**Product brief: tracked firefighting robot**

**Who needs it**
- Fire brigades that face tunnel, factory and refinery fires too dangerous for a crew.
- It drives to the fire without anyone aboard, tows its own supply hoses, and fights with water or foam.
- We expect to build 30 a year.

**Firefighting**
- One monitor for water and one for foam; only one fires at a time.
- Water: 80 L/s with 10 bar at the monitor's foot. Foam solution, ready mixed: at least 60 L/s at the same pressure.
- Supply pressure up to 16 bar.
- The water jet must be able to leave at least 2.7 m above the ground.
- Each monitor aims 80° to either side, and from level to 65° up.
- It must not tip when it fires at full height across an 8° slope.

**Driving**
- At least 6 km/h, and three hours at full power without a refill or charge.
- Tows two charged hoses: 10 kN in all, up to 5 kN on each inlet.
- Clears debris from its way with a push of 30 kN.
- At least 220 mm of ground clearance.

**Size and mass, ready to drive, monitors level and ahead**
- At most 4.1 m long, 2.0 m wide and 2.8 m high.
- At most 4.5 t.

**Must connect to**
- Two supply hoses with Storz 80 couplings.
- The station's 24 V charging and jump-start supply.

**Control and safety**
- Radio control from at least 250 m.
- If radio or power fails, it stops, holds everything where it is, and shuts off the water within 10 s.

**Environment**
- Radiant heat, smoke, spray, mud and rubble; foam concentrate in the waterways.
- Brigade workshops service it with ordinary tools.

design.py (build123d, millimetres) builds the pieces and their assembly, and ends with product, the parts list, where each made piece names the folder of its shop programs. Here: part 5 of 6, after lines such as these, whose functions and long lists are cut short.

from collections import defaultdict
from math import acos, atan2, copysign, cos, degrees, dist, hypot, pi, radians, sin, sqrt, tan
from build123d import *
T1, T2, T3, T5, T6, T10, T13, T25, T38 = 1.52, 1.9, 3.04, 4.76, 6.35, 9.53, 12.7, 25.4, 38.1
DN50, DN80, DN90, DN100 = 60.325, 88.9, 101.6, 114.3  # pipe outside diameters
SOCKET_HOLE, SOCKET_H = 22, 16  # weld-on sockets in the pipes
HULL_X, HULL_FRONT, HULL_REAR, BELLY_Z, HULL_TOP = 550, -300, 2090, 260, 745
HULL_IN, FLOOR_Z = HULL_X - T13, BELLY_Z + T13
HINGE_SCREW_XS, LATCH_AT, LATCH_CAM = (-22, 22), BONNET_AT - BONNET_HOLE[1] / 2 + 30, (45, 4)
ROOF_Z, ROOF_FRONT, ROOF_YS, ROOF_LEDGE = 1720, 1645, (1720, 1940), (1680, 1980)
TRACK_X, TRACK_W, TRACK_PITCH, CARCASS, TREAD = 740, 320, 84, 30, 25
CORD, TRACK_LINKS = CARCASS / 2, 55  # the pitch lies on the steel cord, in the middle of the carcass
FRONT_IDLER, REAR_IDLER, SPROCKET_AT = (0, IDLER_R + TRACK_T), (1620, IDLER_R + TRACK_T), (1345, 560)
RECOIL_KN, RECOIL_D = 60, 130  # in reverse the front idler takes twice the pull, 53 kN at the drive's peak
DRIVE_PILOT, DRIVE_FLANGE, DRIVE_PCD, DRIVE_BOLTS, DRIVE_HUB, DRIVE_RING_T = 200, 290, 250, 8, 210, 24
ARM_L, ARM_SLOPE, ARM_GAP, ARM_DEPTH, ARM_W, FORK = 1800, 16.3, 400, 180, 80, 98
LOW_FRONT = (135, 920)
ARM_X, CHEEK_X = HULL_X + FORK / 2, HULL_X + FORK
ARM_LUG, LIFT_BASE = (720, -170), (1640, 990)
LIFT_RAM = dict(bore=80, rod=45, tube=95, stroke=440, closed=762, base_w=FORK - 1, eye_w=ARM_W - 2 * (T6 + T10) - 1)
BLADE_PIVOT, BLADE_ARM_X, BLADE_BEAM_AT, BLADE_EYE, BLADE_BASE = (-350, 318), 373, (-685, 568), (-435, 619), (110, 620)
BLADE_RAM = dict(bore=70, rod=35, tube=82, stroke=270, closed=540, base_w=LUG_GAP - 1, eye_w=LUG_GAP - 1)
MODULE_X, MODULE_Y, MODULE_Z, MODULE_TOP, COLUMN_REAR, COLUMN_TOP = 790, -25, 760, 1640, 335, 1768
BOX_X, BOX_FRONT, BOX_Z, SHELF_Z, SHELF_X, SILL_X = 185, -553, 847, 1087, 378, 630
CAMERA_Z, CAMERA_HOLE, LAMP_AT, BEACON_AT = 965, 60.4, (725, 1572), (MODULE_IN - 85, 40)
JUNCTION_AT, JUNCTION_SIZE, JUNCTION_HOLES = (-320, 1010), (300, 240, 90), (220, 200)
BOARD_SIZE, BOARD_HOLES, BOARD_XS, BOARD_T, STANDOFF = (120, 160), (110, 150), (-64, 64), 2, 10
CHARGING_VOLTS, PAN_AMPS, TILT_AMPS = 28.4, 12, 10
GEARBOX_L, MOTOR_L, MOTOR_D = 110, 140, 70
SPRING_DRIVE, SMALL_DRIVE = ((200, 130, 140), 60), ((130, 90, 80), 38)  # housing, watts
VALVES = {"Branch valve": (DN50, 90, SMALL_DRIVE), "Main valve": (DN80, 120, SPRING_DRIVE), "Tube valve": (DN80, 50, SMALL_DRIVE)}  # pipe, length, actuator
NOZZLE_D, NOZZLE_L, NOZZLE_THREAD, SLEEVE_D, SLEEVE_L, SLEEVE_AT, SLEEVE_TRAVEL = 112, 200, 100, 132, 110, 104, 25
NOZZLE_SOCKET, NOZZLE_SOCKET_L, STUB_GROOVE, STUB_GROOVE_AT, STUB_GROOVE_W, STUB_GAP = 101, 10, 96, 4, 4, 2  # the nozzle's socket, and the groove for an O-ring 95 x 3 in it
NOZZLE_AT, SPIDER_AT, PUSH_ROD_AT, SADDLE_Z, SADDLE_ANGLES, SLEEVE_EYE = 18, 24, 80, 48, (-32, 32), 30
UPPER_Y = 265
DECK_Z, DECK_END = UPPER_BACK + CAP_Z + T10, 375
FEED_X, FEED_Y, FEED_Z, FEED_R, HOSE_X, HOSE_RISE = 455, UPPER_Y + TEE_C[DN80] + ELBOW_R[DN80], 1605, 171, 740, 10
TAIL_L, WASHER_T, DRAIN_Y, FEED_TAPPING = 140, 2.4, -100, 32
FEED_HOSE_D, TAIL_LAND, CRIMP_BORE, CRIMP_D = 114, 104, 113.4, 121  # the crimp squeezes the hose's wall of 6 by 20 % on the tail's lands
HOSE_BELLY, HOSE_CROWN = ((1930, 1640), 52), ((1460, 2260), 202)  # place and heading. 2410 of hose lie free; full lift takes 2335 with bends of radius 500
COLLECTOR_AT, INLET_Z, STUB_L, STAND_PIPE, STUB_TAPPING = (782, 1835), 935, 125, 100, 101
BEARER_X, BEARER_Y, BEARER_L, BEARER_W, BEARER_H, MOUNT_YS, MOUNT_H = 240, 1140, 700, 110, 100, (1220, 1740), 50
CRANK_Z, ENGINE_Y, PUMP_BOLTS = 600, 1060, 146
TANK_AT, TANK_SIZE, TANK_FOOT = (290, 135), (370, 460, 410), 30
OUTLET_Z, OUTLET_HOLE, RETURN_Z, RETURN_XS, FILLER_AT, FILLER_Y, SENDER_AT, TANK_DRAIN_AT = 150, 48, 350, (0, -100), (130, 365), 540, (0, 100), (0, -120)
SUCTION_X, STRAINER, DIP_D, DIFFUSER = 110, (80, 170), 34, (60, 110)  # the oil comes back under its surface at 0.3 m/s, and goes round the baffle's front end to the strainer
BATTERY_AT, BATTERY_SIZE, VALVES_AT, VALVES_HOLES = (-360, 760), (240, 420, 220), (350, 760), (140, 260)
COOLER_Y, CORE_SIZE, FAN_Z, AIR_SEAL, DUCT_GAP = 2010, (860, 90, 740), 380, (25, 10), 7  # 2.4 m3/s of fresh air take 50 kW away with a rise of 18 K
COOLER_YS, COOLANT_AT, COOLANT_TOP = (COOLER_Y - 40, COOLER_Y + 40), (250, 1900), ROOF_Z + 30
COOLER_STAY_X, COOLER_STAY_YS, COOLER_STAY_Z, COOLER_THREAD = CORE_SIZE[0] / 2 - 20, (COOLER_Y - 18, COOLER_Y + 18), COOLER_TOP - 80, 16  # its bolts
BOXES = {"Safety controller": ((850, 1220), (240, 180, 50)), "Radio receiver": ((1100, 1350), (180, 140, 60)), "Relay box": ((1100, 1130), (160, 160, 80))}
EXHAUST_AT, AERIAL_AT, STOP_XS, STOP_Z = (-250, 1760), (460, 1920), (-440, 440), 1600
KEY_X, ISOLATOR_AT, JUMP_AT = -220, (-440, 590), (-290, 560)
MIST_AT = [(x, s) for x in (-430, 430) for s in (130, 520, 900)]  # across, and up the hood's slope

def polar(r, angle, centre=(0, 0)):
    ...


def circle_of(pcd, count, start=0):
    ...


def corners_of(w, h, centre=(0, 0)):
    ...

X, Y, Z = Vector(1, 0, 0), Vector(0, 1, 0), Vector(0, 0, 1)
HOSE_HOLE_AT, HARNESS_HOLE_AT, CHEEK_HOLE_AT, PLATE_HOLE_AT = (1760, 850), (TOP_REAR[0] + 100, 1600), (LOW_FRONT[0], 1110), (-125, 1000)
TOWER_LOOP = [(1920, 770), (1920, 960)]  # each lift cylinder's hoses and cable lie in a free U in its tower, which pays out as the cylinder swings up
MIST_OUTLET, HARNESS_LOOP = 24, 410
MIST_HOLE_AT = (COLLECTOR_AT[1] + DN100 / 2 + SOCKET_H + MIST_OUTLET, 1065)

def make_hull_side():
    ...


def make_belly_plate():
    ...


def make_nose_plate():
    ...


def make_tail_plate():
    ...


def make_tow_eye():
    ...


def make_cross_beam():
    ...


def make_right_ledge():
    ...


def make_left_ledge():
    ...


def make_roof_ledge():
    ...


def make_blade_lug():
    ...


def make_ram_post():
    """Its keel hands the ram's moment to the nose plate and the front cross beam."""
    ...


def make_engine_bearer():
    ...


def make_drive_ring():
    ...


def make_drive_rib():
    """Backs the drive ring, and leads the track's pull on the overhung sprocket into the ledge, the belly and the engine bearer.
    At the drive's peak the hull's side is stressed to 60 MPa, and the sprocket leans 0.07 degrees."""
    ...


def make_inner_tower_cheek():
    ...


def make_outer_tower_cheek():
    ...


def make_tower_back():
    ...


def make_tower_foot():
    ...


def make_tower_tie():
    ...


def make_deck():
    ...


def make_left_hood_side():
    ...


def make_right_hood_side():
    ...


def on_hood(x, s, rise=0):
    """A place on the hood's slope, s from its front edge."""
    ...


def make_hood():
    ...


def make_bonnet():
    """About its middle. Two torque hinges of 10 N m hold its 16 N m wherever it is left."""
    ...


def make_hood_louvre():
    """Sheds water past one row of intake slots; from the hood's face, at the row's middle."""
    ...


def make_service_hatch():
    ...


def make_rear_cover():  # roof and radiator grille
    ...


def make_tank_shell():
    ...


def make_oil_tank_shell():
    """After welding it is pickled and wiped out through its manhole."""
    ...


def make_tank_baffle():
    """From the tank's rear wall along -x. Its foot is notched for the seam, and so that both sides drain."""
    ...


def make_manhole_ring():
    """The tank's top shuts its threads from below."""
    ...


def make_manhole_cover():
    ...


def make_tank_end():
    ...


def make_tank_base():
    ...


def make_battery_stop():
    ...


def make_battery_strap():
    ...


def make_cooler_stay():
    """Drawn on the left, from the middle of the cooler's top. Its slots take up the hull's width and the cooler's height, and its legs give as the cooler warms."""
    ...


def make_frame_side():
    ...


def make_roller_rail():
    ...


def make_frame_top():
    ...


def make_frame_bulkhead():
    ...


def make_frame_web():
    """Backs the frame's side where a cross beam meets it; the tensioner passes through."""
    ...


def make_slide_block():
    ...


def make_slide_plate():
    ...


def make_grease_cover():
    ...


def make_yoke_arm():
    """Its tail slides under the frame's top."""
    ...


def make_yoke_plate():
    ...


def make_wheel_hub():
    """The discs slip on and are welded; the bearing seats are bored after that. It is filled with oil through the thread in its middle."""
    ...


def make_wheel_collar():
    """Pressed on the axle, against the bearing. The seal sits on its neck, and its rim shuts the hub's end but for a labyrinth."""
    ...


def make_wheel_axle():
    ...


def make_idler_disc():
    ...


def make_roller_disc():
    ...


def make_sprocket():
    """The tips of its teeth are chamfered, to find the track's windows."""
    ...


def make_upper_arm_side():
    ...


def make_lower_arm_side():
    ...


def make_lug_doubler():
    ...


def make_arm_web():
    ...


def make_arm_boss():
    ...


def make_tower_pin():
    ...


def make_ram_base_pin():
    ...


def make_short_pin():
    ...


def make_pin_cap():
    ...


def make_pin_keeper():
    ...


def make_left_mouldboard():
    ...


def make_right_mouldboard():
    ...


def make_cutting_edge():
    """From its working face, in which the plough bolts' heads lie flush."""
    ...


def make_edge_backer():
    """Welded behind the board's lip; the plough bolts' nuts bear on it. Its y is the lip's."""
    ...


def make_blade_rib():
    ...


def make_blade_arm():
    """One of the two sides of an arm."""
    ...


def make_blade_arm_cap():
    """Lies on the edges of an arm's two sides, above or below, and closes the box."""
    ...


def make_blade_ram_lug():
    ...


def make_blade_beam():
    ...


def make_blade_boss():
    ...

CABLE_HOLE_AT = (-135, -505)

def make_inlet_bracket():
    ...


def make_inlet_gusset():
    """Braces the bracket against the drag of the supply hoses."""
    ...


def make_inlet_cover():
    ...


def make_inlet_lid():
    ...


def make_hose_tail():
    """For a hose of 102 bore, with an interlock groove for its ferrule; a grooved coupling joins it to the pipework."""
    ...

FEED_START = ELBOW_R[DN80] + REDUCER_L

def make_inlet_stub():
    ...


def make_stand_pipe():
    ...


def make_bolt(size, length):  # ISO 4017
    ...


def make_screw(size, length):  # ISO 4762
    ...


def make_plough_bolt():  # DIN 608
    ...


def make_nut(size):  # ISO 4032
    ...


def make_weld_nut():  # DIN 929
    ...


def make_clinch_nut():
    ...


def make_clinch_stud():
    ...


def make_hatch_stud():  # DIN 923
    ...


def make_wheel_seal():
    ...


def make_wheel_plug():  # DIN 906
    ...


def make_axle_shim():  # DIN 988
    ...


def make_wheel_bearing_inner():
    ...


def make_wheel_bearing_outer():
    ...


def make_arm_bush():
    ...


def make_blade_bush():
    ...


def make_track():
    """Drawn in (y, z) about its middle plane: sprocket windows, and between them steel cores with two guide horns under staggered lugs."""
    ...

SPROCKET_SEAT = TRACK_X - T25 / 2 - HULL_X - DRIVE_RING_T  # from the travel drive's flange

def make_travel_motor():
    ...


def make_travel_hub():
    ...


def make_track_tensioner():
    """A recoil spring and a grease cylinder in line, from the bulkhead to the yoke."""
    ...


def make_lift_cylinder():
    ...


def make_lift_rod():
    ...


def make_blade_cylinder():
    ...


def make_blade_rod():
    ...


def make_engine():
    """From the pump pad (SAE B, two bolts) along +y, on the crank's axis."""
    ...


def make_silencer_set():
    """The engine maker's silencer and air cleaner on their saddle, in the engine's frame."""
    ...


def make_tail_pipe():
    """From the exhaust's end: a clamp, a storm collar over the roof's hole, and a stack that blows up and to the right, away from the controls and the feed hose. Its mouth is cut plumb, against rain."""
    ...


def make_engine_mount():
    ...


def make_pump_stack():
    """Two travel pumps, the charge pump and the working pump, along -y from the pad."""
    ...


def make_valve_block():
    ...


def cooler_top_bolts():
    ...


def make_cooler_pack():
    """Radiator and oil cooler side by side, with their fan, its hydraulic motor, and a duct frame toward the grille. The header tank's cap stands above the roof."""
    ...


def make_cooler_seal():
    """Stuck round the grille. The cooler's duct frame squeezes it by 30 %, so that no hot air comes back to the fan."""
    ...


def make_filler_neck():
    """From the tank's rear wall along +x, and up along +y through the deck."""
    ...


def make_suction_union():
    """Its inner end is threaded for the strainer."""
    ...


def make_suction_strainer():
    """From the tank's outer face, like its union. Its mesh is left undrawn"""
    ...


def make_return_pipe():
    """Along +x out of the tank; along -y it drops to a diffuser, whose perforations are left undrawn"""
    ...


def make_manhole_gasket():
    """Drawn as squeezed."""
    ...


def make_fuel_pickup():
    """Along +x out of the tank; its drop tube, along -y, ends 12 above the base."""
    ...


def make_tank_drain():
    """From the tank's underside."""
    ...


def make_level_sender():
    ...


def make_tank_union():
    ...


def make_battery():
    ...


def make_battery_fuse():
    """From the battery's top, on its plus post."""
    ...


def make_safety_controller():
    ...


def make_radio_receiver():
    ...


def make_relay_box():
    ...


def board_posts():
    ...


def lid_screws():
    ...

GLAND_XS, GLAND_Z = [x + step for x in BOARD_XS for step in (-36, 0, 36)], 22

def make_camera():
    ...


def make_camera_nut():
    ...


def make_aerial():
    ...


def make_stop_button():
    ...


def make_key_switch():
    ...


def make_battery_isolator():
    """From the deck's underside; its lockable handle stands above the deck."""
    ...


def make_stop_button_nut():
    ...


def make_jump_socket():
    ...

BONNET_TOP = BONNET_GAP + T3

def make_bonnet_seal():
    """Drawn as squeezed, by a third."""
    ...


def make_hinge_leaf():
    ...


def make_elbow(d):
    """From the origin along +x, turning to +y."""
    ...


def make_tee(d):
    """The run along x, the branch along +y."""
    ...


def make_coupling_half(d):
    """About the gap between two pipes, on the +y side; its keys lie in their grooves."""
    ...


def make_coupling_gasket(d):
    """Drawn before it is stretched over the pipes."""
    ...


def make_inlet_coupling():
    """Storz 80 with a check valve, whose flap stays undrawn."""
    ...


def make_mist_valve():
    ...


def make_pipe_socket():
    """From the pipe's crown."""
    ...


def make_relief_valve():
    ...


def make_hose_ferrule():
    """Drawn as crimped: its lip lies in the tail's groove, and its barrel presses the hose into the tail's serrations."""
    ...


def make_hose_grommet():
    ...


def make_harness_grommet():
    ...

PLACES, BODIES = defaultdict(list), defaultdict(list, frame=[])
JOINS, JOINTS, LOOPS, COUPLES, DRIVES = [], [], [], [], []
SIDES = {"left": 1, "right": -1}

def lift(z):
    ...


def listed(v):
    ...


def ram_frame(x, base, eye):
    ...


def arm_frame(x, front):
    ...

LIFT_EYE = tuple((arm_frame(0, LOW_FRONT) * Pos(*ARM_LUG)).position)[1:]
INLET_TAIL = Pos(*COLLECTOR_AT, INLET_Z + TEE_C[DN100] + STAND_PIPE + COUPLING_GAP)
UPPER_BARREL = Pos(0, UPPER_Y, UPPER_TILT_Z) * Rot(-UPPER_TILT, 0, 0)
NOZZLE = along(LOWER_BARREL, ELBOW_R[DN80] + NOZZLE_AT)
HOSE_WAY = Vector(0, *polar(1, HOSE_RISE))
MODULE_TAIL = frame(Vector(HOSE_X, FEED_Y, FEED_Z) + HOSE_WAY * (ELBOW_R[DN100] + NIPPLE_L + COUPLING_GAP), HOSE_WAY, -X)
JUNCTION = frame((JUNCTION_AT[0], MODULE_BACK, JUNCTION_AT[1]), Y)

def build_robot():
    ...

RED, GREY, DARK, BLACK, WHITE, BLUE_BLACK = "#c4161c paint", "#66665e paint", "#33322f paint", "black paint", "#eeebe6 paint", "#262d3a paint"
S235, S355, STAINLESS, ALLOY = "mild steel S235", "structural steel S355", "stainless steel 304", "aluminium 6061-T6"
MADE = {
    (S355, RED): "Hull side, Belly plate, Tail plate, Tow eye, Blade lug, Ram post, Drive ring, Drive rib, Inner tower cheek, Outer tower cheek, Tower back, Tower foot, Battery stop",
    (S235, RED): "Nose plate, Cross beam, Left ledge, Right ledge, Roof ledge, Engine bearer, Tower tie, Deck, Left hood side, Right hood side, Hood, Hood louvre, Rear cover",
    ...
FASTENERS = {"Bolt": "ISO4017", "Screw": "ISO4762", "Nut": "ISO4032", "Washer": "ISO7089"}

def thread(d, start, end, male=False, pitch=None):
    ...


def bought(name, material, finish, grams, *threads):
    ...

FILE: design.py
def units():
    travel = "hydraulic travel drive, piston motor 51 cm3 with spring brake and planetary gearbox 18.5 : 1, 380 bar"
    lift_ram, blade_ram = (f"hydraulic cylinder {r['bore']}/{r['rod']} x {r['stroke']} with holding valve, stroke sensor on CAN and bushed eyes, 250 bar" for r in (LIFT_RAM, BLADE_RAM))
    pan, tilt = (f"planetary gear motor 70 mm, 24 V {amps} A, {rpm} rpm, {torque} N m, multi-turn absolute encoder, spring brake 24 V 0.4 A, IP67" for amps, rpm, torque in ((PAN_AMPS, 225, 9), (TILT_AMPS, 85, 18)))
    pattern, lamp = "linear actuator 24 V 1.5 A, 750 N, stroke 25, with end switches, IP67", "LED work lamp 24 V 27 W, IP68"
    valve = lambda size, actuator, back: f"three-piece butterfly valve {size} PN16 with welding ends and two-wire actuator 24 V {actuator[1]} W, 50 N m, 6 s, which {back} without power"
    worm_set = "matched worm gear set, module 2.5, 56 : 1, centres 84: hardened and ground worm, throated wheel of CuSn12Ni, bore and ends to order"
    coupling = lambda size: f"two-bolt clamp coupling for grooved pipe {size}, flexible, AWWA C606, 35 bar"
    wheel, swivel = "spherical roller bearing 22207 E C4, 35 x 72 x 23", "taper roller bearing 32920, 100 x 140 x 25"
    thrust, fine = "angular contact ball bearing 7303 B, 17 x 47 x 14", thread(16, (0, 0, 0), (0, 0, -SOCKET_H), True, 1.5)
    fitting = lambda name, finish, grams: bought(f"butt-weld {name} ASME B16.9", STAINLESS, finish, grams)
    box, stop, camera = "die-cast enclosure 300 x 240 x 95, IP66, with six multi-hole glands", "emergency stop button 22 mm, 40 mm head, twist release, 2 NC", "bulkhead camera 24 V 5 W, visible and thermal, IP68"
    hinge, latch = "torque hinge 70 x 106, 10 N m, with stop at 100 degrees", "quarter-turn latch 22 mm with T handle, spring detent and stops, IP65"
    deep, spindle = JUNCTION_SIZE[2], 0.2 - T3 - LATCH_CAM[1]
    return {
        "Track": bought(f"rubber track {TRACK_W} x {TRACK_PITCH} x {TRACK_LINKS}, endless, steel cord", "rubber NR", "black rubber", 175000),
        "Travel motor": bought(travel, "cast iron", DARK, 42000),
        "Travel hub": bought(travel, "steel", DARK, 28000, *[thread(16, (*p, SPROCKET_SEAT), (*p, SPROCKET_SEAT - 22)) for p in circle_of(DRIVE_PCD, DRIVE_BOLTS)]),
        "Track tensioner": bought(f"track tensioner, grease cylinder with recoil spring, preload {RECOIL_KN} kN", "steel", BLACK, 25000, thread(16, (0, 0, 0), (0, 0, 30))),
        "Wheel bearing inner ring": bought(wheel, "bearing steel", "steel", 140),
        "Wheel bearing outer ring": bought(wheel, "bearing steel", "steel", 300),
        "Lift cylinder": bought(lift_ram, "steel", DARK, 17000),
        "Lift rod": bought(lift_ram, "steel, hard chromed", "chrome", 11000),
        "Blade cylinder": bought(blade_ram, "steel", DARK, 9500),
        "Blade rod": bought(blade_ram, "steel, hard chromed", "chrome", 5200),
        "Arm bush": bought("flanged bronze bush 50 x 56 x 40, graphite plugs", "bronze", "bronze", 200),
        "Blade bush": bought("flanged bronze bush 35 x 41 x 24, graphite plugs", "bronze", "bronze", 95),
        "Engine": bought("turbo diesel engine 3.3 L, four cylinders, 55 kW at 2600 rpm, starter and alternator 24 V 90 A", "cast iron", "#3d5563 paint", 290000,
                         *[thread(12, (x, 0, 0), (x, 30, 0)) for x in (-PUMP_BOLTS / 2, PUMP_BOLTS / 2)], *[thread(10, (*p, 470), (*p, 445)) for p in corners_of(100, 400, (0, 420))]),
        "Silencer set": bought("silencer with spark arrester and drain, and air cleaner on their saddle", "steel", BLACK, 24000),
        "Tail pipe": bought("clamp-on curved exhaust stack 60 with storm collar", STAINLESS, BLACK, 950),
        "Engine mount": bought("rubber buffer 75 x 50, two studs M12", "steel and rubber", "black rubber", 480, thread(12, (0, 0, 0), (0, 0, -18), True), thread(12, (0, 0, MOUNT_H), (0, 0, MOUNT_H + 30), True)),
        "Pump stack": bought("tandem axial-piston pump 2 x 45 cm3, 380 bar, with charge and working pumps, SAE B", "cast iron", BLACK, 78000),
        "Valve block": bought("proportional valve block, lift (120 bar), blade (210 bar), fan (priority flow) and brake release, 24 V, with return filter", "cast iron", BLACK, 19000),
        "Cooler pack": bought("radiator and oil cooler, 50 kW, with duct frame, header tank, level switch and a fan of 600 on a hydraulic motor, 3 kW, 2.4 m3/s at 550 Pa", "aluminium", BLACK, 50000,
                              *[thread(8, (*p, CORE_SIZE[2]), (*p, CORE_SIZE[2] - COOLER_THREAD)) for p in cooler_top_bolts()]),
        "Cooler seal": bought("self-adhesive EPDM foam strip 25 x 10, 3.1 m", "foam", "black rubber", 100),
        "Filler neck": bought("weld-on filler neck 60, bent 90 degrees, with breather cap", S235, "zinc steel", 950),
        "Suction union": bought("weld-in suction union DN38, M45 x 1.5 inside the tank", S235, "zinc steel", 260, thread(45, (0, 0, -T3), (0, 0, -25), True, 1.5)),
        "Suction strainer": bought("suction strainer 125 um, 130 L/min, M45 x 1.5", STAINLESS, "stainless steel", 420, thread(45, (0, 0, -T3), (0, 0, -27), False, 1.5)),
        "Return pipe": bought("weld-in return pipe DN25 with hose end and diffuser", S235, "steel", 720),
        "Manhole gasket": bought("flat gasket 216 x 272 x 3, eight holes", "rubber NBR", "black rubber", 65),
        "Fuel pickup": bought("weld-in fuel pickup DN10 with drop tube", S235, "zinc steel", 210),
        "Tank drain": bought("weld-on drain boss G3/8 with socket plug", S235, "zinc steel", 75),
        "Level sender": bought("tube level sender 385 long, 10 to 180 ohm, screwed into its weld-on boss", S235, "zinc steel", 380),
        "Tank union": bought("weld-on hose union DN19", S235, "zinc steel", 90),
        "Battery": bought("starter battery 24 V 80 Ah, 950 A", "pp", "black plastic", 46000),
        "Safety controller": bought("safety controller 24 V 10 W, 4 CAN, 16 outputs, with inclinometer, IP67", "aluminium", "aluminium", 1600),
        "Radio receiver": bought("radio remote receiver and video link 24 V 8 W, CAN, IP67", "pa6", "yellow plastic", 1100),
        "Relay box": bought("fuse box 24 V 150 A with two-channel safety relay, drive contactor, ignition relay 70 A and start relay", "pa6", "black plastic", 1900),
        "Aerial": bought("aerial 433 MHz and 1.4 GHz, stud M16", "pa6", "white plastic", 260, thread(16, (0, 0, 0), (0, 0, -22), True)),
        "Stop button": bought(stop, "pa6", "red plastic", 56, thread(22, (0, 0, 0), (0, 0, -14), True, 1.5)),
        "Key switch": bought("key start switch 22 mm, off - run - start, 24 V 10 A, IP67", "pa6", "black plastic", 70, thread(22, (0, 0, 0), (0, 0, -14), True, 1.5)),
        "Battery isolator": bought("battery isolator 24 V 250 A, 2500 A for 5 s, lockable, IP67", "pa6", "red plastic", 280, thread(22, (0, 0, 0), (0, 0, 14), True, 1.5)),
        "Jump socket": bought("jump-start and charging socket 24 V 500 A, two poles, with cap, bulkhead M60", "pa6", "black plastic", 450, thread(60, (0, 0, 0), (0, 0, -45), True, 1.5)),
        "Hinge leaf": bought(hinge, STAINLESS, "stainless steel", 260), "Hinge flap": bought(hinge, STAINLESS, "stainless steel", 200),
        "Latch body": bought(latch, STAINLESS, "stainless steel", 30, thread(22, (0, 0, BONNET_TOP), (0, 0, 0.1 - T3), True, 1.5)),
        "Latch handle": bought(latch, STAINLESS, "stainless steel", 170, thread(6, (0, 0, spindle), (0, 0, spindle + 12))),
        "Latch cam": bought("cam 45 x 4 for a square of 8", STAINLESS, "stainless steel", 30),
        "Bonnet seal": bought("self-adhesive EPDM foam strip 15 x 6, 2.7 m", "foam", "black rubber", 35),
        "Stop button nut": bought("panel nut M22 x 1.5", "pa6", "grey plastic", 4, thread(22, (0, 0, 0), (0, 0, 6), False, 1.5)),
        "Camera": bought(camera, STAINLESS, "stainless steel", 600, thread(60, (0, 0, 0), (0, 0, -45), True, 1.5)),
        "Camera nut": bought("ring nut M60 x 1.5", "brass", "nickel", 110, thread(60, (0, 0, 0), (0, 0, 8), False, 1.5)),
        "Work lamp": bought(lamp, "aluminium", BLACK, 520, thread(12, (0, 0, 0), (0, 0, -28), True)),
        "Lamp lens": bought(lamp, "glass", "#e8eef2 plastic", 110),
        "Beacon": bought("LED beacon 24 V 6 W, IP67, on a cast base with stud", "aluminium", "red plastic", 160, thread(12, (0, 0, 0), (0, 0, -22), True)),
        "Junction box": bought(box, "aluminium", "#b9b9b4 paint", 1900, *[thread(6, (*p, deep), (*p, deep - 16)) for p in lid_screws()], *[thread(3, (*p, 4 + STANDOFF), (*p, STANDOFF - 5)) for p in board_posts()]),
        "Junction lid": bought("lid of the " + box, "aluminium", "#b9b9b4 paint", 800),
        "Swivel bearing inner ring": bought(swivel, "bearing steel", "ground steel", 480),
        "Swivel bearing outer ring": bought(swivel, "bearing steel", "ground steel", 670),
        "Worm bearing inner ring": bought(thrust, "bearing steel", "ground steel", 35),
        "Worm bearing outer ring": bought(thrust, "bearing steel", "ground steel", 75),
        "Worm": bought(worm_set, "case-hardening steel 16MnCr5", "ground steel", 430),
        "Worm wheel": bought(worm_set, "bronze", "bronze", 1700),
        "Bearing shim": bought("shim 100 x 120 x 1, DIN 988", "steel", "steel", 27),
        "Worm shim": bought("shim 37 x 47 x 0.5, DIN 988", "steel", "steel", 3),
        "Wheel seal": bought("cassette shaft seal 45 x 72 x 10 for mud and water, with oil lip and three dirt lips on its own sleeve", "rubber NBR", "black rubber", 70),
        "Wheel plug": bought("taper screw plug M10 x 1, DIN 906", STAINLESS, "stainless steel", 4, thread(10, (0, 0, 0), (0, 0, -8), True, 1)),
        "Plough bolt M12x50": bought("countersunk square-neck plough bolt M12 x 50, DIN 608", "steel 10.9", "zinc steel", 50, thread(12, (0, 0, -20), (0, 0, -50), True)),
        "Axle shim": bought("shim 22 x 32 x 1, DIN 988", "steel", "steel", 3),
        "Sealing washer": bought("bonded sealing washer M6", "steel", "zinc steel", 0.5),
        "Weld nut": bought("weld nut M12, DIN 929", S235, "steel", 14, thread(12, (0, 0, 0), (0, 0, 10))),
        "Hatch stud": bought("shoulder screw M6, shoulder 8 x 4, DIN 923", STAINLESS, "stainless steel", 6, thread(6, (0, 0, 0), (0, 0, -9), True)),
        "Clinch nut": {"bought": "CLINCH M6"},
        "Clinch stud": {"bought": "STUD M6x16"},
        "Battery fuse": bought("covered battery clamp with starter stud and a fused take-off, 150 A", "brass", "red plastic", 140),
        "Dust seal": bought("rotary shaft seal 110 x 140 x 12", "rubber NBR", "black rubber", 80),
        "Rotary seal": bought("rotary seal 90 x 101 x 4.2, PTFE slipper on a rubber ring, 200 bar", "rubber NBR", "black rubber", 10),
        "Sleeve O-ring": bought("ORING 107x3", "rubber EPDM", "black rubber", 3),
        "Retaining ring": {**bought("two-turn spiral retaining ring for a 100 shaft, strip 6.75 x 1.4, DIN 471 groove 96.5", "stainless spring steel 301", "steel", 55), "flexible": True},
        "Key": bought("square key 3/8 inch, 20 long", STAINLESS, "steel", 13),
        "Grease nipple": bought("grease nipple M8, DIN 71412", STAINLESS, "steel", 5, thread(8, (0, 0, 0), (0, 0, -5.5), True)),
        "Pan gearbox": bought(pan, "steel", BLACK, 1900), "Pan motor": bought(pan, "steel", BLACK, 2300), "Pan shaft": bought(pan, "steel", "steel", 45),
        "Tilt gearbox": bought(tilt, "steel", RED, 2000), "Tilt motor": bought(tilt, "steel", WHITE, 2100), "Tilt shaft": bought(tilt, "steel", "steel", 45),
        "Pattern actuator": bought(pattern, "aluminium", BLACK, 480), "Pattern motor": bought(pattern, "steel", WHITE, 520), "Pattern rod": bought(pattern, STAINLESS, "stainless steel", 110),
        **{f"{name}{part}": bought(valve(*kind), STAINLESS, "stainless steel" if part else finish, grams) for name, kind, finish, masses in
           (("Main valve", ("DN80", SPRING_DRIVE, "a damped spring shuts"), "stainless steel", (9500, 360)), ("Branch valve", ("DN50", SMALL_DRIVE, "its capacitor shuts"), RED, (3000, 170)),
            ("Tube valve", ("DN80, short pattern,", SMALL_DRIVE, "its capacitor opens"), RED, (3900, 360))) for part, grams in zip(("", " disc"), masses)},
        "Pipe coupling": bought("half of a " + coupling("DN80"), "ductile iron", "zinc steel", 560), "Pipe gasket": bought("gasket of a " + coupling("DN80"), "rubber EPDM", "black rubber", 60),
        "Hose coupling": bought("half of a " + coupling("DN100"), "ductile iron", "zinc steel", 800), "Hose gasket": bought("gasket of a " + coupling("DN100"), "rubber EPDM", "black rubber", 85),
        "Flange O-ring": bought("ORING 100x4", "rubber EPDM", "black rubber", 5),
        "Flange dowel": bought("dowel pin 10 m6 x 24, ISO 2338", STAINLESS, "stainless steel", 15),
        "Drum mesh": bought("woven wire mesh, aperture 2, wire 0.4, cut round", STAINLESS, "stainless steel", 90),
        "Elbow DN100": fitting("elbow DN100, short radius,", "stainless steel", 2560), "Tee DN100": fitting("tee DN100,", "stainless steel", 4100), "Reducer": fitting("reducer DN100 x DN80,", "stainless steel", 1400),
        "Relief valve": bought("relief valve for water M16 x 1.5, set to 16 bar", "brass", "brass", 140, fine),
        "Pressure transmitter": bought("pressure transmitter 25 bar, 24 V, CAN, M16 x 1.5, IP67", STAINLESS, "stainless steel", 110, fine),
        "Elbow DN50": fitting("elbow DN50, short radius,", RED, 450), "Elbow DN80": fitting("elbow DN80, short radius,", "stainless steel", 1370),
        "Red elbow DN80": fitting("elbow DN80, short radius,", RED, 1370), "Elbow DN90": fitting("elbow DN90, short radius,", RED, 1840),
        "Tee DN80": fitting("tee DN80,", "stainless steel", 2300), "Tee DN90": fitting("tee DN90,", RED, 2900),
        "Inlet coupling": bought("Storz 80 coupling with check valve, welding end DN100", STAINLESS, "stainless steel", 3700),
        "Mist head": bought("bulkhead mist nozzle M16, 0.1 L/s", "brass", "brass", 75, thread(16, (0, 0, 0), (0, 0, -26), True)),
        "Mist valve": bought("solenoid angle valve for water 24 V 10 W, M16 x 1.5", "brass", "brass", 420, fine),
        "Pipe socket": bought("weld-on socket M16 x 1.5", STAINLESS, "stainless steel", 45, thread(16, (0, 0, SOCKET_H), (0, 0, -4), False, 1.5)),
        "Drain valve": bought("automatic drain valve M16 x 1.5, open under 0.3 bar", "brass", "brass", 60, fine),
        "Hose ferrule": bought("interlock crimp ferrule for a hose of 102 x 114", STAINLESS, "stainless steel", 1250),
        "Nozzle O-ring": bought("ORING 95x3", "rubber EPDM", "black rubber", 3),
        "Hose grommet": bought("push-in grommet 34 for a hole of 40", "rubber EPDM", "black rubber", 6),
        "Plate grommet": bought("push-in grommet 44 for a hole of 50", "rubber EPDM", "black rubber", 9),
        "Harness grommet": bought("push-in grommet 72 for a hole of 80", "rubber EPDM", "black rubber", 22),
        "Cable grommet": bought("push-in grommet 25 for a hole of 30", "rubber EPDM", "black rubber", 5),
        "Vent cock": bought("vent cock M16 x 1.5 with long T handle", STAINLESS, "stainless steel", 190, fine),
    }


def pieces():
    listing = {name: {"folder": name.lower().replace(" ", "_"), "material": material, "finish": finish} for (material, finish), names in MADE.items() for name in names.split(", ")}
    for name, d, pitch, start, end in (("Nozzle stub", NOZZLE_THREAD, 2, NOZZLE_AT + STUB_GROOVE_AT + STUB_GROOVE_W, NOZZLE_AT + SPIDER_AT), ("Nozzle body", NOZZLE_THREAD, 2, NOZZLE_SOCKET_L, SPIDER_AT + 1)):
        listing[name]["threads"] = [thread(d, (0, 0, start), (0, 0, end), name == "Nozzle stub", pitch)]
    for name in PLACES:
        kind, _, size = name.partition(" ")
        if kind in FASTENERS:
            material, finish = ("steel 10.9", "zinc steel") if kind == "Bolt" and (int(size[1:].split("x")[0]) >= 12 or size == "M8x35") else ("steel 10", "zinc steel") if name == "Nut M12" else (STAINLESS, "stainless steel")
            listing[name] = {"bought": f"{FASTENERS[kind]} {size}", "material": material, "finish": finish}
    return listing | units()


def depth(body):
    """How many joints lie between a body and the frame."""
    return 0 if body == "frame" else 1 + depth(next(j["on"] for j in JOINTS if j["moves"] == body))


# Hoses and cables. Their end fittings, and the clips that hold them every 300, are left out

HOSE, CORE, LIVE, PALE = "black rubber", "black plastic", "red plastic", "#e6e3dc plastic"
LOOM_X, LOOM, LOOM_TURN = -475, ((1280, 1500), (1800, 1580)), 1975  # cables to the rear keep high on the right side, away from the hot silencer, and cross behind its stack


def cable(d, finish, *way, bend=4):
    """way: corners, and the names of the bodies that the next ones ride on. Corners are rounded to bend x d where there is room."""
    body, corners = "frame", []
    for item in way:
        if isinstance(item, str):
            body = item
        else:
            corners.append((body, item.position if isinstance(item, Location) else Vector(item)))
    legs = [b[1] - a[1] for a, b in zip(corners, corners[1:])]
    cuts = [0, *(bend * d * tan(radians(a.get_angle(b)) / 2) for a, b in zip(legs, legs[1:])), 0]
    room = [min(1, (leg.length - 2) / (cuts[k] + cuts[k + 1] or 1)) for k, leg in enumerate(legs)]
    stations = [(*corners[0], legs[0])]
    for k, (body, at) in enumerate(corners[1:-1], 1):
        cut = cuts[k] * min(room[k - 1 : k + 1])
        stations += [(body, at - legs[k - 1].normalized() * cut, legs[k - 1]), (body, at + legs[k].normalized() * cut, legs[k])]
    stations.append((*corners[-1], legs[-1]))
    return {"d": d, "finish": finish, "through": [[body, listed(at), listed(heading.normalized())] for body, at, heading in stations]}


def water_hoses():
    x, inlet, outlet = COLLECTOR_AT[0], lambda s: (INLET_TAIL * lift(TAIL_L + s)).position, lambda s: (MODULE_TAIL * lift(TAIL_L + s)).position
    station = lambda body, at, heading: (body, (x, *at), (0, *polar(1, heading)))
    arch = [("frame", inlet(-80), Z), ("frame", inlet(0), Z), station("frame", *HOSE_BELLY), station("left upper arm", *HOSE_CROWN), ("module", outlet(0), -HOSE_WAY), ("module", outlet(-80), -HOSE_WAY)]
    return [
        {"d": FEED_HOSE_D, "finish": "#d9d9d6 rubber", "through": [[body, listed(at), listed(heading)] for body, at, heading in arch]},  # it stands free between its tails, and its crown swings back as the arms rise
        # a tee feeds each mist head that this hose passes
        cable(14, HOSE, (COLLECTOR_AT[0] - 17, *MIST_HOLE_AT), (455, *MIST_HOLE_AT), (450, 1800, 1640), on_hood(430, 990, -30), on_hood(430, 50, -30), on_hood(-430, 50, -30), on_hood(*MIST_AT[2], -30)),
    ]


def oil_hoses():
    tank_y, low, high = TANK_AT[1] + TANK_SIZE[1] / 2 + 26, FLOOR_Z + OUTLET_Z, FLOOR_Z + RETURN_Z
    port_x, (valve_x, valve_y), valve_z = HULL_X + DRIVE_RING_T - 190, VALVES_AT, FLOOR_Z + 120
    hoses = [
        cable(50, HOSE, (SUCTION_X - TANK_AT[0], tank_y, low), (SUCTION_X - TANK_AT[0], 545, low), (-45, 545, CRANK_Z - 70), bend=3),  # suction, DN38: 1.1 m/s at 75 L/min
        cable(24, HOSE, (-95, 700, CRANK_Z + 70), (-200, 700, CRANK_Z + 70), (-TANK_AT[0] + RETURN_XS[1], 660, high), (-TANK_AT[0] + RETURN_XS[1], tank_y, high), bend=3),  # the pumps' case drain
        cable(8, HOSE, (200, 1500, CRANK_Z + 370), (250, 1300, 1000), (TANK_AT[0] + RETURN_XS[1], 640, 700), (TANK_AT[0] + RETURN_XS[1], 460, high), (TANK_AT[0] + RETURN_XS[1], tank_y, high)),  # injectors' leak-off
        cable(20, HOSE, (65, 520, CRANK_Z), (valve_x, 520, CRANK_Z), (valve_x, 520, valve_z - 50), (valve_x, valve_y - 115, valve_z - 50)),  # pressure
        cable(24, HOSE, (valve_x, valve_y + 115, valve_z - 50), (valve_x, 960, valve_z - 50), (430, 1000, 400), (398, 1040, 690), (398, 1800, 690), (380, 1840, 820), (380, COOLER_Y - 45, 820)),  # to the cooler
        cable(24, HOSE, (380, COOLER_Y - 45, 1430), (380, 1700, 1430), (395, 1150, 800), (395, 625, 712), (-TANK_AT[0], 625, 712), (-TANK_AT[0], 470, high), (-TANK_AT[0], tank_y, high)),  # and back
        cable(12, HOSE, (TANK_AT[0], tank_y, low), (TANK_AT[0], 450, low), (250, 600, 660), (300, 1460, 730), (235, 1460, 730)),  # fuel
        cable(10, HOSE, (240, 1600, 790), (330, 1600, 790), (275, 600, 690), (TANK_AT[0], 440, high), (TANK_AT[0], tank_y, high)),  # fuel return
        cable(38, HOSE, (0, ENGINE_Y + 660, CRANK_Z + 470), (0, ENGINE_Y + 660, 1300), (330, 1770, 1330), (330, COOLER_Y - 45, 1330), bend=3),  # coolant
        cable(38, HOSE, (-150, 1680, 660), (-370, 1680, 660), (-370, 1800, 830), (-370, COOLER_Y - 45, 830), bend=3),
        cable(50, HOSE, (220, ENGINE_Y + 200, CRANK_Z + 640), (220, ENGINE_Y, CRANK_Z + 640), (-200, ENGINE_Y, CRANK_Z + 430), (-200, ENGINE_Y + 330, CRANK_Z + 430), bend=3),  # air
        cable(50, "steel", (-222, ENGINE_Y + 440, CRANK_Z + 500), (-228, ENGINE_Y + 440, CRANK_Z + 558)),  # exhaust bellows
    ]
    for k in (-1, 1):  # fan motor
        x, z = valve_x + 14 * k, HULL_TOP + FAN_Z + 20 * k
        hoses.append(cable(18, HOSE, (x, valve_y - 100, valve_z), (x, valve_y - 100, 470 - 12 * k), (x + 100, valve_y - 90, 590 - 12 * k), (x + 100, 780, 900), (x + 95, 1500, z), (x + 60, 1800, z), (40, 1800, z), (40, COOLER_Y - 125, z), bend=3.2))
    for hand in SIDES.values():
        for y, pump_y, x, z in ((-40, 870, 261, SPROCKET_AT[1]), (40, 930, 232, SPROCKET_AT[1])):  # each pump has its own motor; DN19, 420 bar
            pump_y -= 190 * (hand < 0)
            hoses.append(cable(28, HOSE, (hand * port_x, SPROCKET_AT[0] + y, z), (hand * x, SPROCKET_AT[0] + y, z), (hand * x, pump_y, z), (hand * 95, pump_y, z), bend=4.3))
    for hand in SIDES.values():
        for k, d in enumerate((12, 8)):  # case drain and brake release
            y, z, x = SPROCKET_AT[0] + 30 * k - 15, SPROCKET_AT[1] - 55, valve_x + 12 * hand + 24 * k * hand
            across = [(-350, 1000 + 16 * k, 440), (x, 1000 + 16 * k, 440)] if hand < 0 else [(x, 1000, 440)]
            hoses.append(cable(d, HOSE, (hand * (port_x + 15), y, z), (hand * 345, y, z), *across, (x, 950, valve_z - 25), (x, valve_y + 115, valve_z - 25), bend=3.2))
    for name, hand in SIDES.items():
        ram = ram_frame(hand * ARM_X, LIFT_BASE, LIFT_EYE)
        for k in (-1, 1):
            x, y, z = valve_x + 14 * k, valve_y - (25 if hand > 0 else 75), HOSE_HOLE_AT[1] + 12 * k
            across = [(x, y, 770 + 12 * k), (-400 + 14 * k, y + 120, 770 + 12 * k)] if hand < 0 else [(x, y, 650 + 12 * k), (470, y + 200, z - 70)]
            hoses.append(cable(14, HOSE, (x, y, valve_z), *across, (hand * 470, 1500, z), (hand * 470, HOSE_HOLE_AT[0], z), (hand * (ARM_X + 12 * k), HOSE_HOLE_AT[0], z),
                               *((hand * (ARM_X + 12 * k), *at) for at in TOWER_LOOP), f"{name} lift cylinder", ram * Pos(10, -12 * k * hand, 70 - 8 * k), ram * Pos(90, -12 * k * hand, 70 - 8 * k)))
    ram = ram_frame(0, BLADE_BASE, BLADE_EYE)
    for k in (-1, 1):
        hoses.append(cable(12, HOSE, (valve_x + 14 * k, valve_y + 25, valve_z), (valve_x + 14 * k, valve_y + 25, 480 + 10 * k), (70, 560, 480 + 10 * k), (70, 20, 440 + 10 * k),
                           "blade cylinder", ram * Pos(125 + 12 * k, 0, 130), ram * Pos(125 + 12 * k, 0, BLADE_RAM["tube"] / 2 + 34)))
    return hoses


def socket(unit, dy=0, dz=0, out=50):
    """The first two corners of a cable from a box on the right hood side."""
    (y, z), (_, _, deep) = BOXES[unit]
    x = 1 + T3 - HULL_IN + deep + 16
    return (x, y + dy, z + dz), (x + out, y + dy, z + dz)


def in_loom(dz, dx=0):
    """The corners of one cable's lane past the silencer."""
    return [(LOOM_X + dx, y, z + dz) for y, z in LOOM]


def behind_stack(dz, x, z):
    """Along a lane, and then across to x and z."""
    return *in_loom(dz), (STOP_XS[0], LOOM_TURN, LOOM[-1][1] + dz), (x, LOOM_TURN, z)


def hull_wiring():
    x, y, top = BATTERY_AT[0] + 80, BATTERY_AT[1], FLOOR_Z + BATTERY_SIZE[2] + 20
    plus, minus, stud = (x, y + 170, top + 10), (x, y - 170, top), (-245, 1330, 620)
    fuses, control, radio = "Relay box", "Safety controller", "Radio receiver"
    (mist_y, mist_z), under = MIST_HOLE_AT, MIST_HOLE_AT[1] - 12
    wires = [
        cable(12, LIVE, plus, (x - 60, y + 170, 650), (-320, 1330, 620), stud),
        cable(12, CORE, minus, (x, y - 170, 600), (ISOLATOR_AT[0], ISOLATOR_AT[1] - 15, 570), (ISOLATOR_AT[0], ISOLATOR_AT[1] - 15, HULL_TOP - 60)),
        cable(12, CORE, (ISOLATOR_AT[0], ISOLATOR_AT[1] + 15, HULL_TOP - 60), (ISOLATOR_AT[0], ISOLATOR_AT[1] + 15, 630), (-450, 760, 640), (-240, 1110, 700), (-173, 1110, 700)),
        cable(6, LIVE, *socket(fuses, -12, 9, 45), (-330, 1250, 760), (-195, 1250, 760), (-195, 1250, CRANK_Z + 70)),  # start relay to the starter's solenoid
        cable(7, CORE, *socket(fuses, 12, 9, 20), *behind_stack(0, KEY_X, STOP_Z), (KEY_X, HULL_REAR + T3 - 47, STOP_Z)),  # key switch
        cable(9, LIVE, (-205, 1630, 830), (-205, 1560, 830), (-310, 1380, 640), (-243, 1370, 635)),  # alternator
        cable(10, LIVE, *socket(fuses, 25, -9), (-400, 1000, 800), (x - 60, y + 135, 640), (x, y + 135, top + 10)),  # from the battery's fuse
        cable(10, CORE, *socket(fuses, 10, -9), (-380, 1090, 720), (-173, 1085, 700)),
        cable(8, CORE, *socket(fuses, -25, 9, 40), *socket(control, 25, 9, 70)[::-1]),
        cable(7, CORE, *socket(control, 10, 11, 60), *socket(radio, -25, 0, 50)[::-1]),
        cable(6, CORE, *socket(radio, 25, 9), *behind_stack(75, AERIAL_AT[0], 1660), (*AERIAL_AT, 1660), (*AERIAL_AT, ROOF_Z + T3 - 22)),
        cable(6, CORE, *socket(radio, 25, -9), *behind_stack(55, 0, STOP_Z), (0, HULL_REAR + T3 - 45, STOP_Z)),
        cable(7, CORE, *socket(fuses, 25, 9, 30), *in_loom(15), (STOP_XS[0], 1960, STOP_Z - 5), (STOP_XS[0], HULL_REAR + T3 - 47, STOP_Z - 5)),
        cable(7, CORE, (STOP_XS[0], HULL_REAR + T3 - 47, STOP_Z + 5), (STOP_XS[0], 1990, STOP_Z + 30), (STOP_XS[1], 1990, STOP_Z + 30), (STOP_XS[1], HULL_REAR + T3 - 47, STOP_Z)),
        cable(5, CORE, *socket(control, -10, 11, 140), (60, 1150, 1420), (60, 1750, 1520), (COOLANT_AT[0], 1800, 1520), (COOLANT_AT[0], COOLANT_AT[1] - 40, 1520)),  # coolant level
        cable(12, LIVE, (JUMP_AT[0] - 12, HULL_REAR - 60, JUMP_AT[1]), (JUMP_AT[0] - 12, 1750, JUMP_AT[1]), (-215, 1560, 610), (-215, ENGINE_Y + 340, 610)),  # jump and charging socket, to the starter's stud and the engine block
        cable(12, CORE, (JUMP_AT[0] + 12, HULL_REAR - 60, JUMP_AT[1]), (JUMP_AT[0] + 12, 1860, JUMP_AT[1]), (-225, 1720, JUMP_AT[1]), (-150, 1720, JUMP_AT[1])),
        cable(10, CORE, *socket(control, -25, -9, 80), (250, 720, 900), (250, 685, 440), (250, 685, FLOOR_Z + 100)),  # valve block
        cable(7, CORE, *socket(control, 25, -9, 90), (280, 1150, 1090), (300, 1730, 1000), (220, 1730, 890), (220, 1730, CRANK_Z + 240)),  # injection pump and engine sensors
        cable(6, CORE, *socket(control, -25, 9, 100), (400, 1150, 1300), (480, 1790, under), (490, mist_y, under), (700, mist_y, under), (720, mist_y, mist_z + 45), (COLLECTOR_AT[0] - 15, mist_y, mist_z + 45), bend=3),
    ]
    for dy, y in ((-12, ENGINE_Y - 347), (0, ENGINE_Y - 157)):  # pump servos
        wires.append(cable(7, CORE, *socket(control, dy, -9), (0, y, 900), (0, y, CRANK_Z + 135)))
    for dy, hand in ((12, -1), (-10, 1)):  # speed pickups
        at = (hand * 420, SPROCKET_AT[0], SPROCKET_AT[1] + 80)
        wires.append(cable(6, CORE, *socket(control, dy, -9 if hand < 0 else 9, 40), (hand * 410, 1000, 900), (*at[:2], 760), at))
    for name, hand in SIDES.items():  # level senders; stroke sensors of the lift
        x, y, z = hand * TANK_AT[0] + SENDER_AT[0], TANK_AT[1] + SENDER_AT[1], FLOOR_Z + TANK_SIZE[2] + 17
        wires.append(cable(5, CORE, *socket(control, 4 * hand, 0, 110), (hand * 330, 760, 780), (hand * 330, 690, 730), (hand * 330, 480, 730), (x, y + 70, z), (x, y + 17, z)))
        ram, (y, z) = ram_frame(hand * ARM_X, LIFT_BASE, LIFT_EYE), HOSE_HOLE_AT
        wires.append(cable(6, CORE, *socket(control, 18 * hand, 0, 120), (hand * 440, 1000, 1000), (hand * 440, y - 25, z), (hand * ARM_X, y - 25, z), *((hand * ARM_X, *at) for at in TOWER_LOOP),
                           f"{name} lift cylinder", ram * Pos(20, 0, 90), ram * Pos(75, 0, 75), ram * Pos(75, 0, LIFT_RAM["tube"] / 2)))
    ram = ram_frame(0, BLADE_BASE, BLADE_EYE)  # and of the blade
    wires.append(cable(6, CORE, *socket(control, -30, 0, 130), (-80, 720, 790), (-80, 660, 715), (-80, 100, 715), "blade cylinder", ram * Pos(75, 80, 0), ram * Pos(75, BLADE_RAM["tube"] / 2, 0)))
    return wires


def gland(k, du=0, dv=0, drop=50):
    """The first two corners of a cable from a drive board's edge. Its cores run on to their terminals and plugs"""
    at = JUNCTION * Pos(GLAND_XS[k] + du, 0, GLAND_Z + dv)
    return "module", at * Pos(0, BOARD_SIZE[1] / 2 - 4), at * Pos(0, JUNCTION_SIZE[1] / 2 + 20 + drop)


def motor_socket(piece, k, out=40):
    at = PLACES[piece][k] * Pos(MOTOR_D / 2 + 12, 0, GEARBOX_L + MOTOR_L - 16)
    return at * Pos(out, 0), at


def valve_socket(piece, k):
    d, length, ((long, _, _), _) = VALVES[piece]
    at = PLACES[piece][k] * Pos(1.15 * d + long, 0, length / 2)
    return at * Pos(40, 0), at

def module_wiring():
    arm, hole = arm_frame(-ARM_X, LOW_FRONT), HARNESS_HOLE_AT
    (shelf_x, shelf_y), plate, behind, unswept = CABLE_HOLE_AT, PLATE_HOLE_AT, DECK_END + 45, UPPER_Y + 240
    on_barrel = lambda x, s, out: UPPER_BARREL * Pos(x, -s, out)
    through_plate = lambda dx, dz: [(plate[0] + dx, 70, 830 + dz), (plate[0] + dx, 70, plate[1] + dz), (plate[0] + dx, -45, plate[1] + dz)]
    stud = lambda hand: [(hand * LAMP_AT[0], 50, LAMP_AT[1]), (hand * LAMP_AT[0], MODULE_Y + 28, LAMP_AT[1])]

    def up_the_arm(k):
        """From the engine bay through the right lower arm into the module; k sets both feeds side by side. Their last clip is at the mouth of the arm's top web.
        From there they lie in a U that rolls between the two arms, 680 long; full lift needs 420 of it."""
        (y, z), x, s, web = CHEEK_HOLE_AT, -ARM_X, 15 * k, ARM_DEPTH / 2 + 5
        on_arm = lambda u, v: arm * Pos(u, v, s)
        return [*in_loom(-s - 30, -30), (-470, hole[0] + s, hole[1]), (x + s, hole[0] + s, hole[1]), "right lower arm", on_arm(ARM_L - 110, 130), on_arm(ARM_L - 150, 0), on_arm(140, 0), on_arm(140, web),
                on_arm(HARNESS_LOOP, web), on_arm(HARNESS_LOOP, web + 100), on_arm(170, web + 80), "module", (x + s, y + s, z), (-490, y + s, z), (-490, y + s, 800)]

    def on_the_arm():
        """Along the top of the left lower arm, at its outer edge. At the mouth it turns back, and lies in the same rolling U."""
        (y, z), edge, web = CHEEK_HOLE_AT, ARM_W / 2 - 5, ARM_DEPTH / 2 + 6
        on_arm = lambda u, v, s: arm_frame(ARM_X, LOW_FRONT) * Pos(u, v, s)
        return [(-380, 1620, 1500), (400, 1660, 1580), (420, *hole), (ARM_X + edge - 15, *hole), "lift", on_arm(ARM_L - 60, web + 40, edge), on_arm(ARM_L - 180, web, edge), on_arm(140, web, edge), on_arm(140, web, -edge + 8),
                on_arm(HARNESS_LOOP, web, -edge + 8), on_arm(HARNESS_LOOP, web + 100, -edge + 8), on_arm(170, web + 80, -edge + 8), "module", (ARM_X - edge + 8, y - 15, z + 12), (500, y - 15, z + 12), (500, 90, 780), (-60, 55, 780)]

    return [
        *(cable(14, CORE, *socket("Relay box", -15 + 8 * k, -7, 75), *up_the_arm(k), *gland(n, drop=70)[:0:-1], bend=3.2) for k, n in ((-1, 0), (1, 3))),  # each drive board has its own feed
        cable(10, PALE, *socket("Radio receiver", 0, -9, 45), *on_the_arm(), *through_plate(-10, -10), (-140, -120, 900), (-120, -480, 900), (-60, -486, CAMERA_Z), (0, BOX_FRONT + 50, CAMERA_Z), bend=3),  # the front camera's, in a heat sleeve
        # The foam monitor's two cables rise behind the deck to its pan axis, where the riser never comes, and twist there
        cable(19, PALE, *gland(1, drop=80), (-80, behind, 800), (-70, behind, 1100), (0, unswept, 1220), (0, unswept, 1400), (0, UPPER_Y + 20, 1520),
              "foam pan", (140, 210, 1490), (270, 70, 1280), (190, -70, 1420), (75, -20, 1640), (70, 330, 1620), (-178, 579, 1780), *motor_socket("Tilt motor", 1, 80)),
        cable(7, PALE, *gland(2, -5, -3, 55), (-100, behind + 5, 815), (-88, behind + 5, 1105), (-16, unswept + 5, 1225), (-16, unswept + 5, 1405), (-16, UPPER_Y + 25, 1530), "foam pan", (30, 330, 1700), (70, 420, 1900),
              "foam tilt", on_barrel(40, -20, 170), on_barrel(-60, 120, 300), on_barrel(-240, 230, 270), *valve_socket("Branch valve", 0)),
        cable(9, CORE, *gland(2, 0, 5, 40), (-340, 450, 850), (-314, 450, 1170), *motor_socket("Pan motor", 1)[1:]),
        cable(7, CORE, *gland(2, 5, -3, 30), (-200, 200, 800), (345, UPPER_Y, 800), *valve_socket("Main valve", 1)),
        cable(6, CORE, *gland(5, 0, -7, 22), (-190, 230, 845), (-100, 500, 1000), (FEED_START + FEED_TAPPING, 500, 1080), (FEED_START + FEED_TAPPING, FEED_Y, 1080), PLACES["Pressure transmitter"][0] * lift(54)),
        cable(6, CORE, "foam tilt", *(at * Pos(0, 0, 20) for at in valve_socket("Branch valve", 0)[::-1]), on_barrel(-270, 240, 60), *valve_socket("Tube valve", 0)),  # both change over on one output
        cable(6, CORE, *gland(2, -5, 5, 65), (480, 20, 815), (480, LOW_FRONT[0], 1100), (BEACON_AT[0], LOW_FRONT[0], 1100), (*BEACON_AT, 1500), (*BEACON_AT, MODULE_TOP + T5 - 22)),
        cable(9, CORE, *gland(4, -5, drop=40), *through_plate(0, -12)[:2], (plate[0], -69, plate[1] - 12), (-172, -122, 985), (-168, -69, 1040), motor_socket("Pan motor", 0)[1], bend=3),
        cable(9, PALE, *gland(4, 5, drop=52), *through_plate(12, 0), (-130, -110, 950), (shelf_x, shelf_y, 950), (shelf_x, shelf_y, 1170), (-190, -600, 1200), (-170, -720, 1050), "water pan", *motor_socket("Tilt motor", 0, 110)),
        cable(7, CORE, *gland(5, -5, -3, 30), *through_plate(-10, 10), (-150, -110, 965), (shelf_x - 8, shelf_y + 4, 965), (shelf_x - 8, shelf_y + 4, 1150), "water pan", (-120, -380, 1330), "water tilt", NOZZLE * Pos(PUSH_ROD_AT + 150, -90, -90),
              NOZZLE * Pos(PUSH_ROD_AT + 150, 0, -30), NOZZLE * Pos(PUSH_ROD_AT + 105, 0, -30)),
        cable(7, CORE, *gland(5, 5, -3, 85), (345, 119, 780), *valve_socket("Main valve", 0)),
        cable(7, CORE, *gland(4, 0, -7, 30), (-300, 170, 850), (-460, LOW_FRONT[0] + 25, 1100), (-LAMP_AT[0], LOW_FRONT[0] + 25, 1100), (-LAMP_AT[0], 60, 1250), *stud(-1)),
        cable(7, CORE, *gland(4, 0, 7, 42), (90, 30, 795), (460, 40, 795), (460, LOW_FRONT[0] + 25, 1100), (LAMP_AT[0], LOW_FRONT[0] + 25, 1100), (LAMP_AT[0], 60, 1250), *stud(1)),
    ]


if __name__ == "__main__":
    order, tail = build_robot(), (MODULE_TAIL * lift(TAIL_L - 10)).position
    copies = lambda name, piece: [piece.moved(at) for at in PLACES[name]]
    assembly = Compound(children=[
        *copies("Belly plate", make_belly_plate()),  # Belly plate
        *copies("Blade lug", make_blade_lug()),  # Blade lug
        *copies("Ram post", make_ram_post()),  # Ram post
        *copies("Battery stop", make_battery_stop()),  # Battery stop
        *copies("Engine bearer", make_engine_bearer()),  # Engine bearer
        *copies("Weld nut", make_weld_nut()),  # Weld nut
        *copies("Hull side", make_hull_side()),  # Hull side
        *copies("Cross beam", make_cross_beam()),  # Cross beam
        *copies("Tail plate", make_tail_plate()),  # Tail plate
        *copies("Tow eye", make_tow_eye()),  # Tow eye
        *copies("Nose plate", make_nose_plate()),  # Nose plate
        *copies("Left ledge", make_left_ledge()),  # Left ledge
        *copies("Drive ring", make_drive_ring()),  # Drive ring
        *copies("Drive rib", make_drive_rib()),  # Drive rib
        *copies("Inner tower cheek", make_inner_tower_cheek()),  # Inner tower cheek
        *copies("Roof ledge", make_roof_ledge()),  # Roof ledge
        *copies("Tower back", make_tower_back()),  # Tower back
        *copies("Tower foot", make_tower_foot()),  # Tower foot
        *copies("Outer tower cheek", make_outer_tower_cheek()),  # Outer tower cheek
        *copies("Frame side", make_frame_side()),  # Frame side
        *copies("Roller rail", make_roller_rail()),  # Roller rail
        *copies("Frame bulkhead", make_frame_bulkhead()),  # Frame bulkhead
        *copies("Frame web", make_frame_web()),  # Frame web
        *copies("Frame top", make_frame_top()),  # Frame top
        *copies("Right ledge", make_right_ledge()),  # Right ledge
        *copies("Tower tie", make_tower_tie()),  # Tower tie
        *copies("Harness grommet", make_harness_grommet()),  # Harness grommet
        *copies("Hose grommet", make_hose_grommet()),  # Hose grommet
        *copies("Track tensioner", make_track_tensioner()),  # Track tensioner
        *copies("Bolt M16x50", make_bolt(16, 50)),  # Bolt M16x50
        *copies("Yoke plate", make_yoke_plate()),  # Yoke plate
        *copies("Yoke arm", make_yoke_arm()),  # Yoke arm
        *copies("Wheel hub", make_wheel_hub()),  # Wheel hub
        *copies("Idler disc", make_idler_disc()),  # Idler disc
        *copies("Wheel axle", make_wheel_axle()),  # Wheel axle
        *copies("Wheel bearing inner ring", make_wheel_bearing_inner()),  # Wheel bearing inner ring
        *copies("Wheel bearing outer ring", make_wheel_bearing_outer()),  # Wheel bearing outer ring
        *copies("Wheel seal", make_wheel_seal()),  # Wheel seal
        *copies("Wheel collar", make_wheel_collar()),  # Wheel collar
        *copies("Wheel plug", make_wheel_plug()),  # Wheel plug
        *copies("Slide block", make_slide_block()),  # Slide block
        *copies("Slide plate", make_slide_plate()),  # Slide plate
        *copies("Bolt M20x50", make_bolt(20, 50)),  # Bolt M20x50
        *copies("Roller disc", make_roller_disc()),  # Roller disc
        *copies("Axle shim", make_axle_shim()),  # Axle shim
        *copies("Bolt M20x40", make_bolt(20, 40)),  # Bolt M20x40
        *copies("Grease cover", make_grease_cover()),  # Grease cover
        *copies("Screw M6x10", make_screw(6, 10)),  # Screw M6x10
        *copies("Travel motor", make_travel_motor()),  # Travel motor
        *copies("Travel hub", make_travel_hub()),  # Travel hub
        *copies("Bolt M16x40", make_bolt(16, 40)),  # Bolt M16x40
        *copies("Sprocket", make_sprocket()),  # Sprocket
        *copies("Bolt M16x45", make_bolt(16, 45)),  # Bolt M16x45
        *copies("Track", make_track()),  # Track
        *copies("Blade cylinder", make_blade_cylinder()),  # Blade cylinder
        *copies("Blade rod", make_blade_rod()),  # Blade rod
        *copies("Short pin", make_short_pin()),  # Short pin
        *copies("Pin keeper", make_pin_keeper()),  # Pin keeper
        *copies("Bolt M12x30", make_bolt(12, 30)),  # Bolt M12x30
        *copies("Tank base", make_tank_base()),  # Tank base
        *copies("Tank shell", make_tank_shell()),  # Tank shell
        *copies("Oil tank shell", make_oil_tank_shell()),  # Oil tank shell
        *copies("Tank baffle", make_tank_baffle()),  # Tank baffle
        *copies("Return pipe", make_return_pipe()),  # Return pipe
        *copies("Suction strainer", make_suction_strainer()),  # Suction strainer
        *copies("Manhole ring", make_manhole_ring()),  # Manhole ring
        *copies("Manhole gasket", make_manhole_gasket()),  # Manhole gasket
        *copies("Manhole cover", make_manhole_cover()),  # Manhole cover
        *copies("Tank end", make_tank_end()),  # Tank end
        *copies("Filler neck", make_filler_neck()),  # Filler neck
        *copies("Tank union", make_tank_union()),  # Tank union
        *copies("Suction union", make_suction_union()),  # Suction union
        *copies("Fuel pickup", make_fuel_pickup()),  # Fuel pickup
        *copies("Tank drain", make_tank_drain()),  # Tank drain
        *copies("Level sender", make_level_sender()),  # Level sender
        *copies("Bolt M10x16", make_bolt(10, 16)),  # Bolt M10x16
        *copies("Battery", make_battery()),  # Battery
        *copies("Battery fuse", make_battery_fuse()),  # Battery fuse
        *copies("Battery strap", make_battery_strap()),  # Battery strap
        *copies("Valve block", make_valve_block()),  # Valve block
        *copies("Bolt M10x25", make_bolt(10, 25)),  # Bolt M10x25
        *copies("Engine mount", make_engine_mount()),  # Engine mount
        *copies("Engine", make_engine()),  # Engine
        *copies("Pump stack", make_pump_stack()),  # Pump stack
        *copies("Bolt M12x40", make_bolt(12, 40)),  # Bolt M12x40
        *copies("Silencer set", make_silencer_set()),  # Silencer set
        *copies("Nut M12", make_nut(12)),  # Nut M12
        *copies("Cooler pack", make_cooler_pack()),  # Cooler pack
        *copies("Cooler stay", make_cooler_stay()),  # Cooler stay
        *copies("Cooler seal", make_cooler_seal()),  # Cooler seal
        *copies("Jump socket", make_jump_socket()),  # Jump socket
        *copies("Bolt M8x16", make_bolt(8, 16)),  # Bolt M8x16
        *copies("Left mouldboard", make_left_mouldboard()),  # Left mouldboard
        *copies("Right mouldboard", make_right_mouldboard()),  # Right mouldboard
        *copies("Blade beam", make_blade_beam()),  # Blade beam
        *copies("Blade ram lug", make_blade_ram_lug()),  # Blade ram lug
        *copies("Blade arm", make_blade_arm()),  # Blade arm
        *copies("Blade boss", make_blade_boss()),  # Blade boss
        *copies("Blade rib", make_blade_rib()),  # Blade rib
        *copies("Blade bush", make_blade_bush()),  # Blade bush
        *copies("Cutting edge", make_cutting_edge()),  # Cutting edge
        *copies("Edge backer", make_edge_backer()),  # Edge backer
        *copies("Blade arm cap", make_blade_arm_cap()),  # Blade arm cap
        *copies("Plough bolt M12x50", make_plough_bolt()),  # Plough bolt M12x50
        *copies("Lift cylinder", make_lift_cylinder()),  # Lift cylinder
        *copies("Lift rod", make_lift_rod()),  # Lift rod
        *copies("Ram base pin", make_ram_base_pin()),  # Ram base pin
        *copies("Lower arm side", make_lower_arm_side()),  # Lower arm side
        *copies("Arm web", make_arm_web()),  # Arm web
        *copies("Lug doubler", make_lug_doubler()),  # Lug doubler
        *copies("Arm boss", make_arm_boss()),  # Arm boss
        *copies("Arm bush", make_arm_bush()),  # Arm bush
        *copies("Tower pin", make_tower_pin()),  # Tower pin
        *copies("Pin cap", make_pin_cap()),  # Pin cap
        *copies("Upper arm side", make_upper_arm_side()),  # Upper arm side
        *copies("Tee DN80", make_tee(DN80)),  # Tee DN80
        *copies("Elbow DN80", make_elbow(DN80)),  # Elbow DN80
        *copies("Tee DN100", make_tee(DN100)),  # Tee DN100
        *copies("Elbow DN100", make_elbow(DN100)),  # Elbow DN100
        *copies("Relief valve", make_relief_valve()),  # Relief valve
        *copies("Stand pipe", make_stand_pipe()),  # Stand pipe
        *copies("Pipe socket", make_pipe_socket()),  # Pipe socket
        *copies("Hose tail", make_hose_tail()),  # Hose tail
        *copies("Hose ferrule", make_hose_ferrule()),  # Hose ferrule
        *copies("Hose gasket", make_coupling_gasket(DN100)),  # Hose gasket
        *copies("Hose coupling", make_coupling_half(DN100)),  # Hose coupling
        *copies("Inlet stub", make_inlet_stub()),  # Inlet stub
        *copies("Inlet bracket", make_inlet_bracket()),  # Inlet bracket
        *copies("Inlet gusset", make_inlet_gusset()),  # Inlet gusset
        *copies("Inlet coupling", make_inlet_coupling()),  # Inlet coupling
        *copies("Mist valve", make_mist_valve()),  # Mist valve
        *copies("Bolt M10x20", make_bolt(10, 20)),  # Bolt M10x20
        *copies("Inlet cover", make_inlet_cover()),  # Inlet cover
        *copies("Inlet lid", make_inlet_lid()),  # Inlet lid
        *copies("Deck", make_deck()),  # Deck
        *copies("Rear cover", make_rear_cover()),  # Rear cover
        *copies("Camera", make_camera()),  # Camera
        *copies("Camera nut", make_camera_nut()),  # Camera nut
        *copies("Stop button", make_stop_button()),  # Stop button
        *copies("Stop button nut", make_stop_button_nut()),  # Stop button nut
        *copies("Key switch", make_key_switch()),  # Key switch
        *copies("Battery isolator", make_battery_isolator()),  # Battery isolator
        *copies("Aerial", make_aerial()),  # Aerial
        *copies("Tail pipe", make_tail_pipe()),  # Tail pipe
        *copies("Nut M16", make_nut(16)),  # Nut M16
        *copies("Left hood side", make_left_hood_side()),  # Left hood side
        *copies("Clinch nut", make_clinch_nut()),  # Clinch nut
        *copies("Hatch stud", make_hatch_stud()),  # Hatch stud
        *copies("Service hatch", make_service_hatch()),  # Service hatch
        *copies("Right hood side", make_right_hood_side()),  # Right hood side
        *copies("Clinch stud", make_clinch_stud()),  # Clinch stud
        *copies("Safety controller", make_safety_controller()),  # Safety controller
        *copies("Nut M6", make_nut(6)),  # Nut M6
        *copies("Radio receiver", make_radio_receiver()),  # Radio receiver
        *copies("Relay box", make_relay_box()),  # Relay box
        *copies("Hood", make_hood()),  # Hood
        *copies("Hood louvre", make_hood_louvre()),  # Hood louvre
        *copies("Bonnet", make_bonnet()),  # Bonnet
        *copies("Bonnet seal", make_bonnet_seal()),  # Bonnet seal
        *copies("Hinge leaf", make_hinge_leaf()),  # Hinge leaf
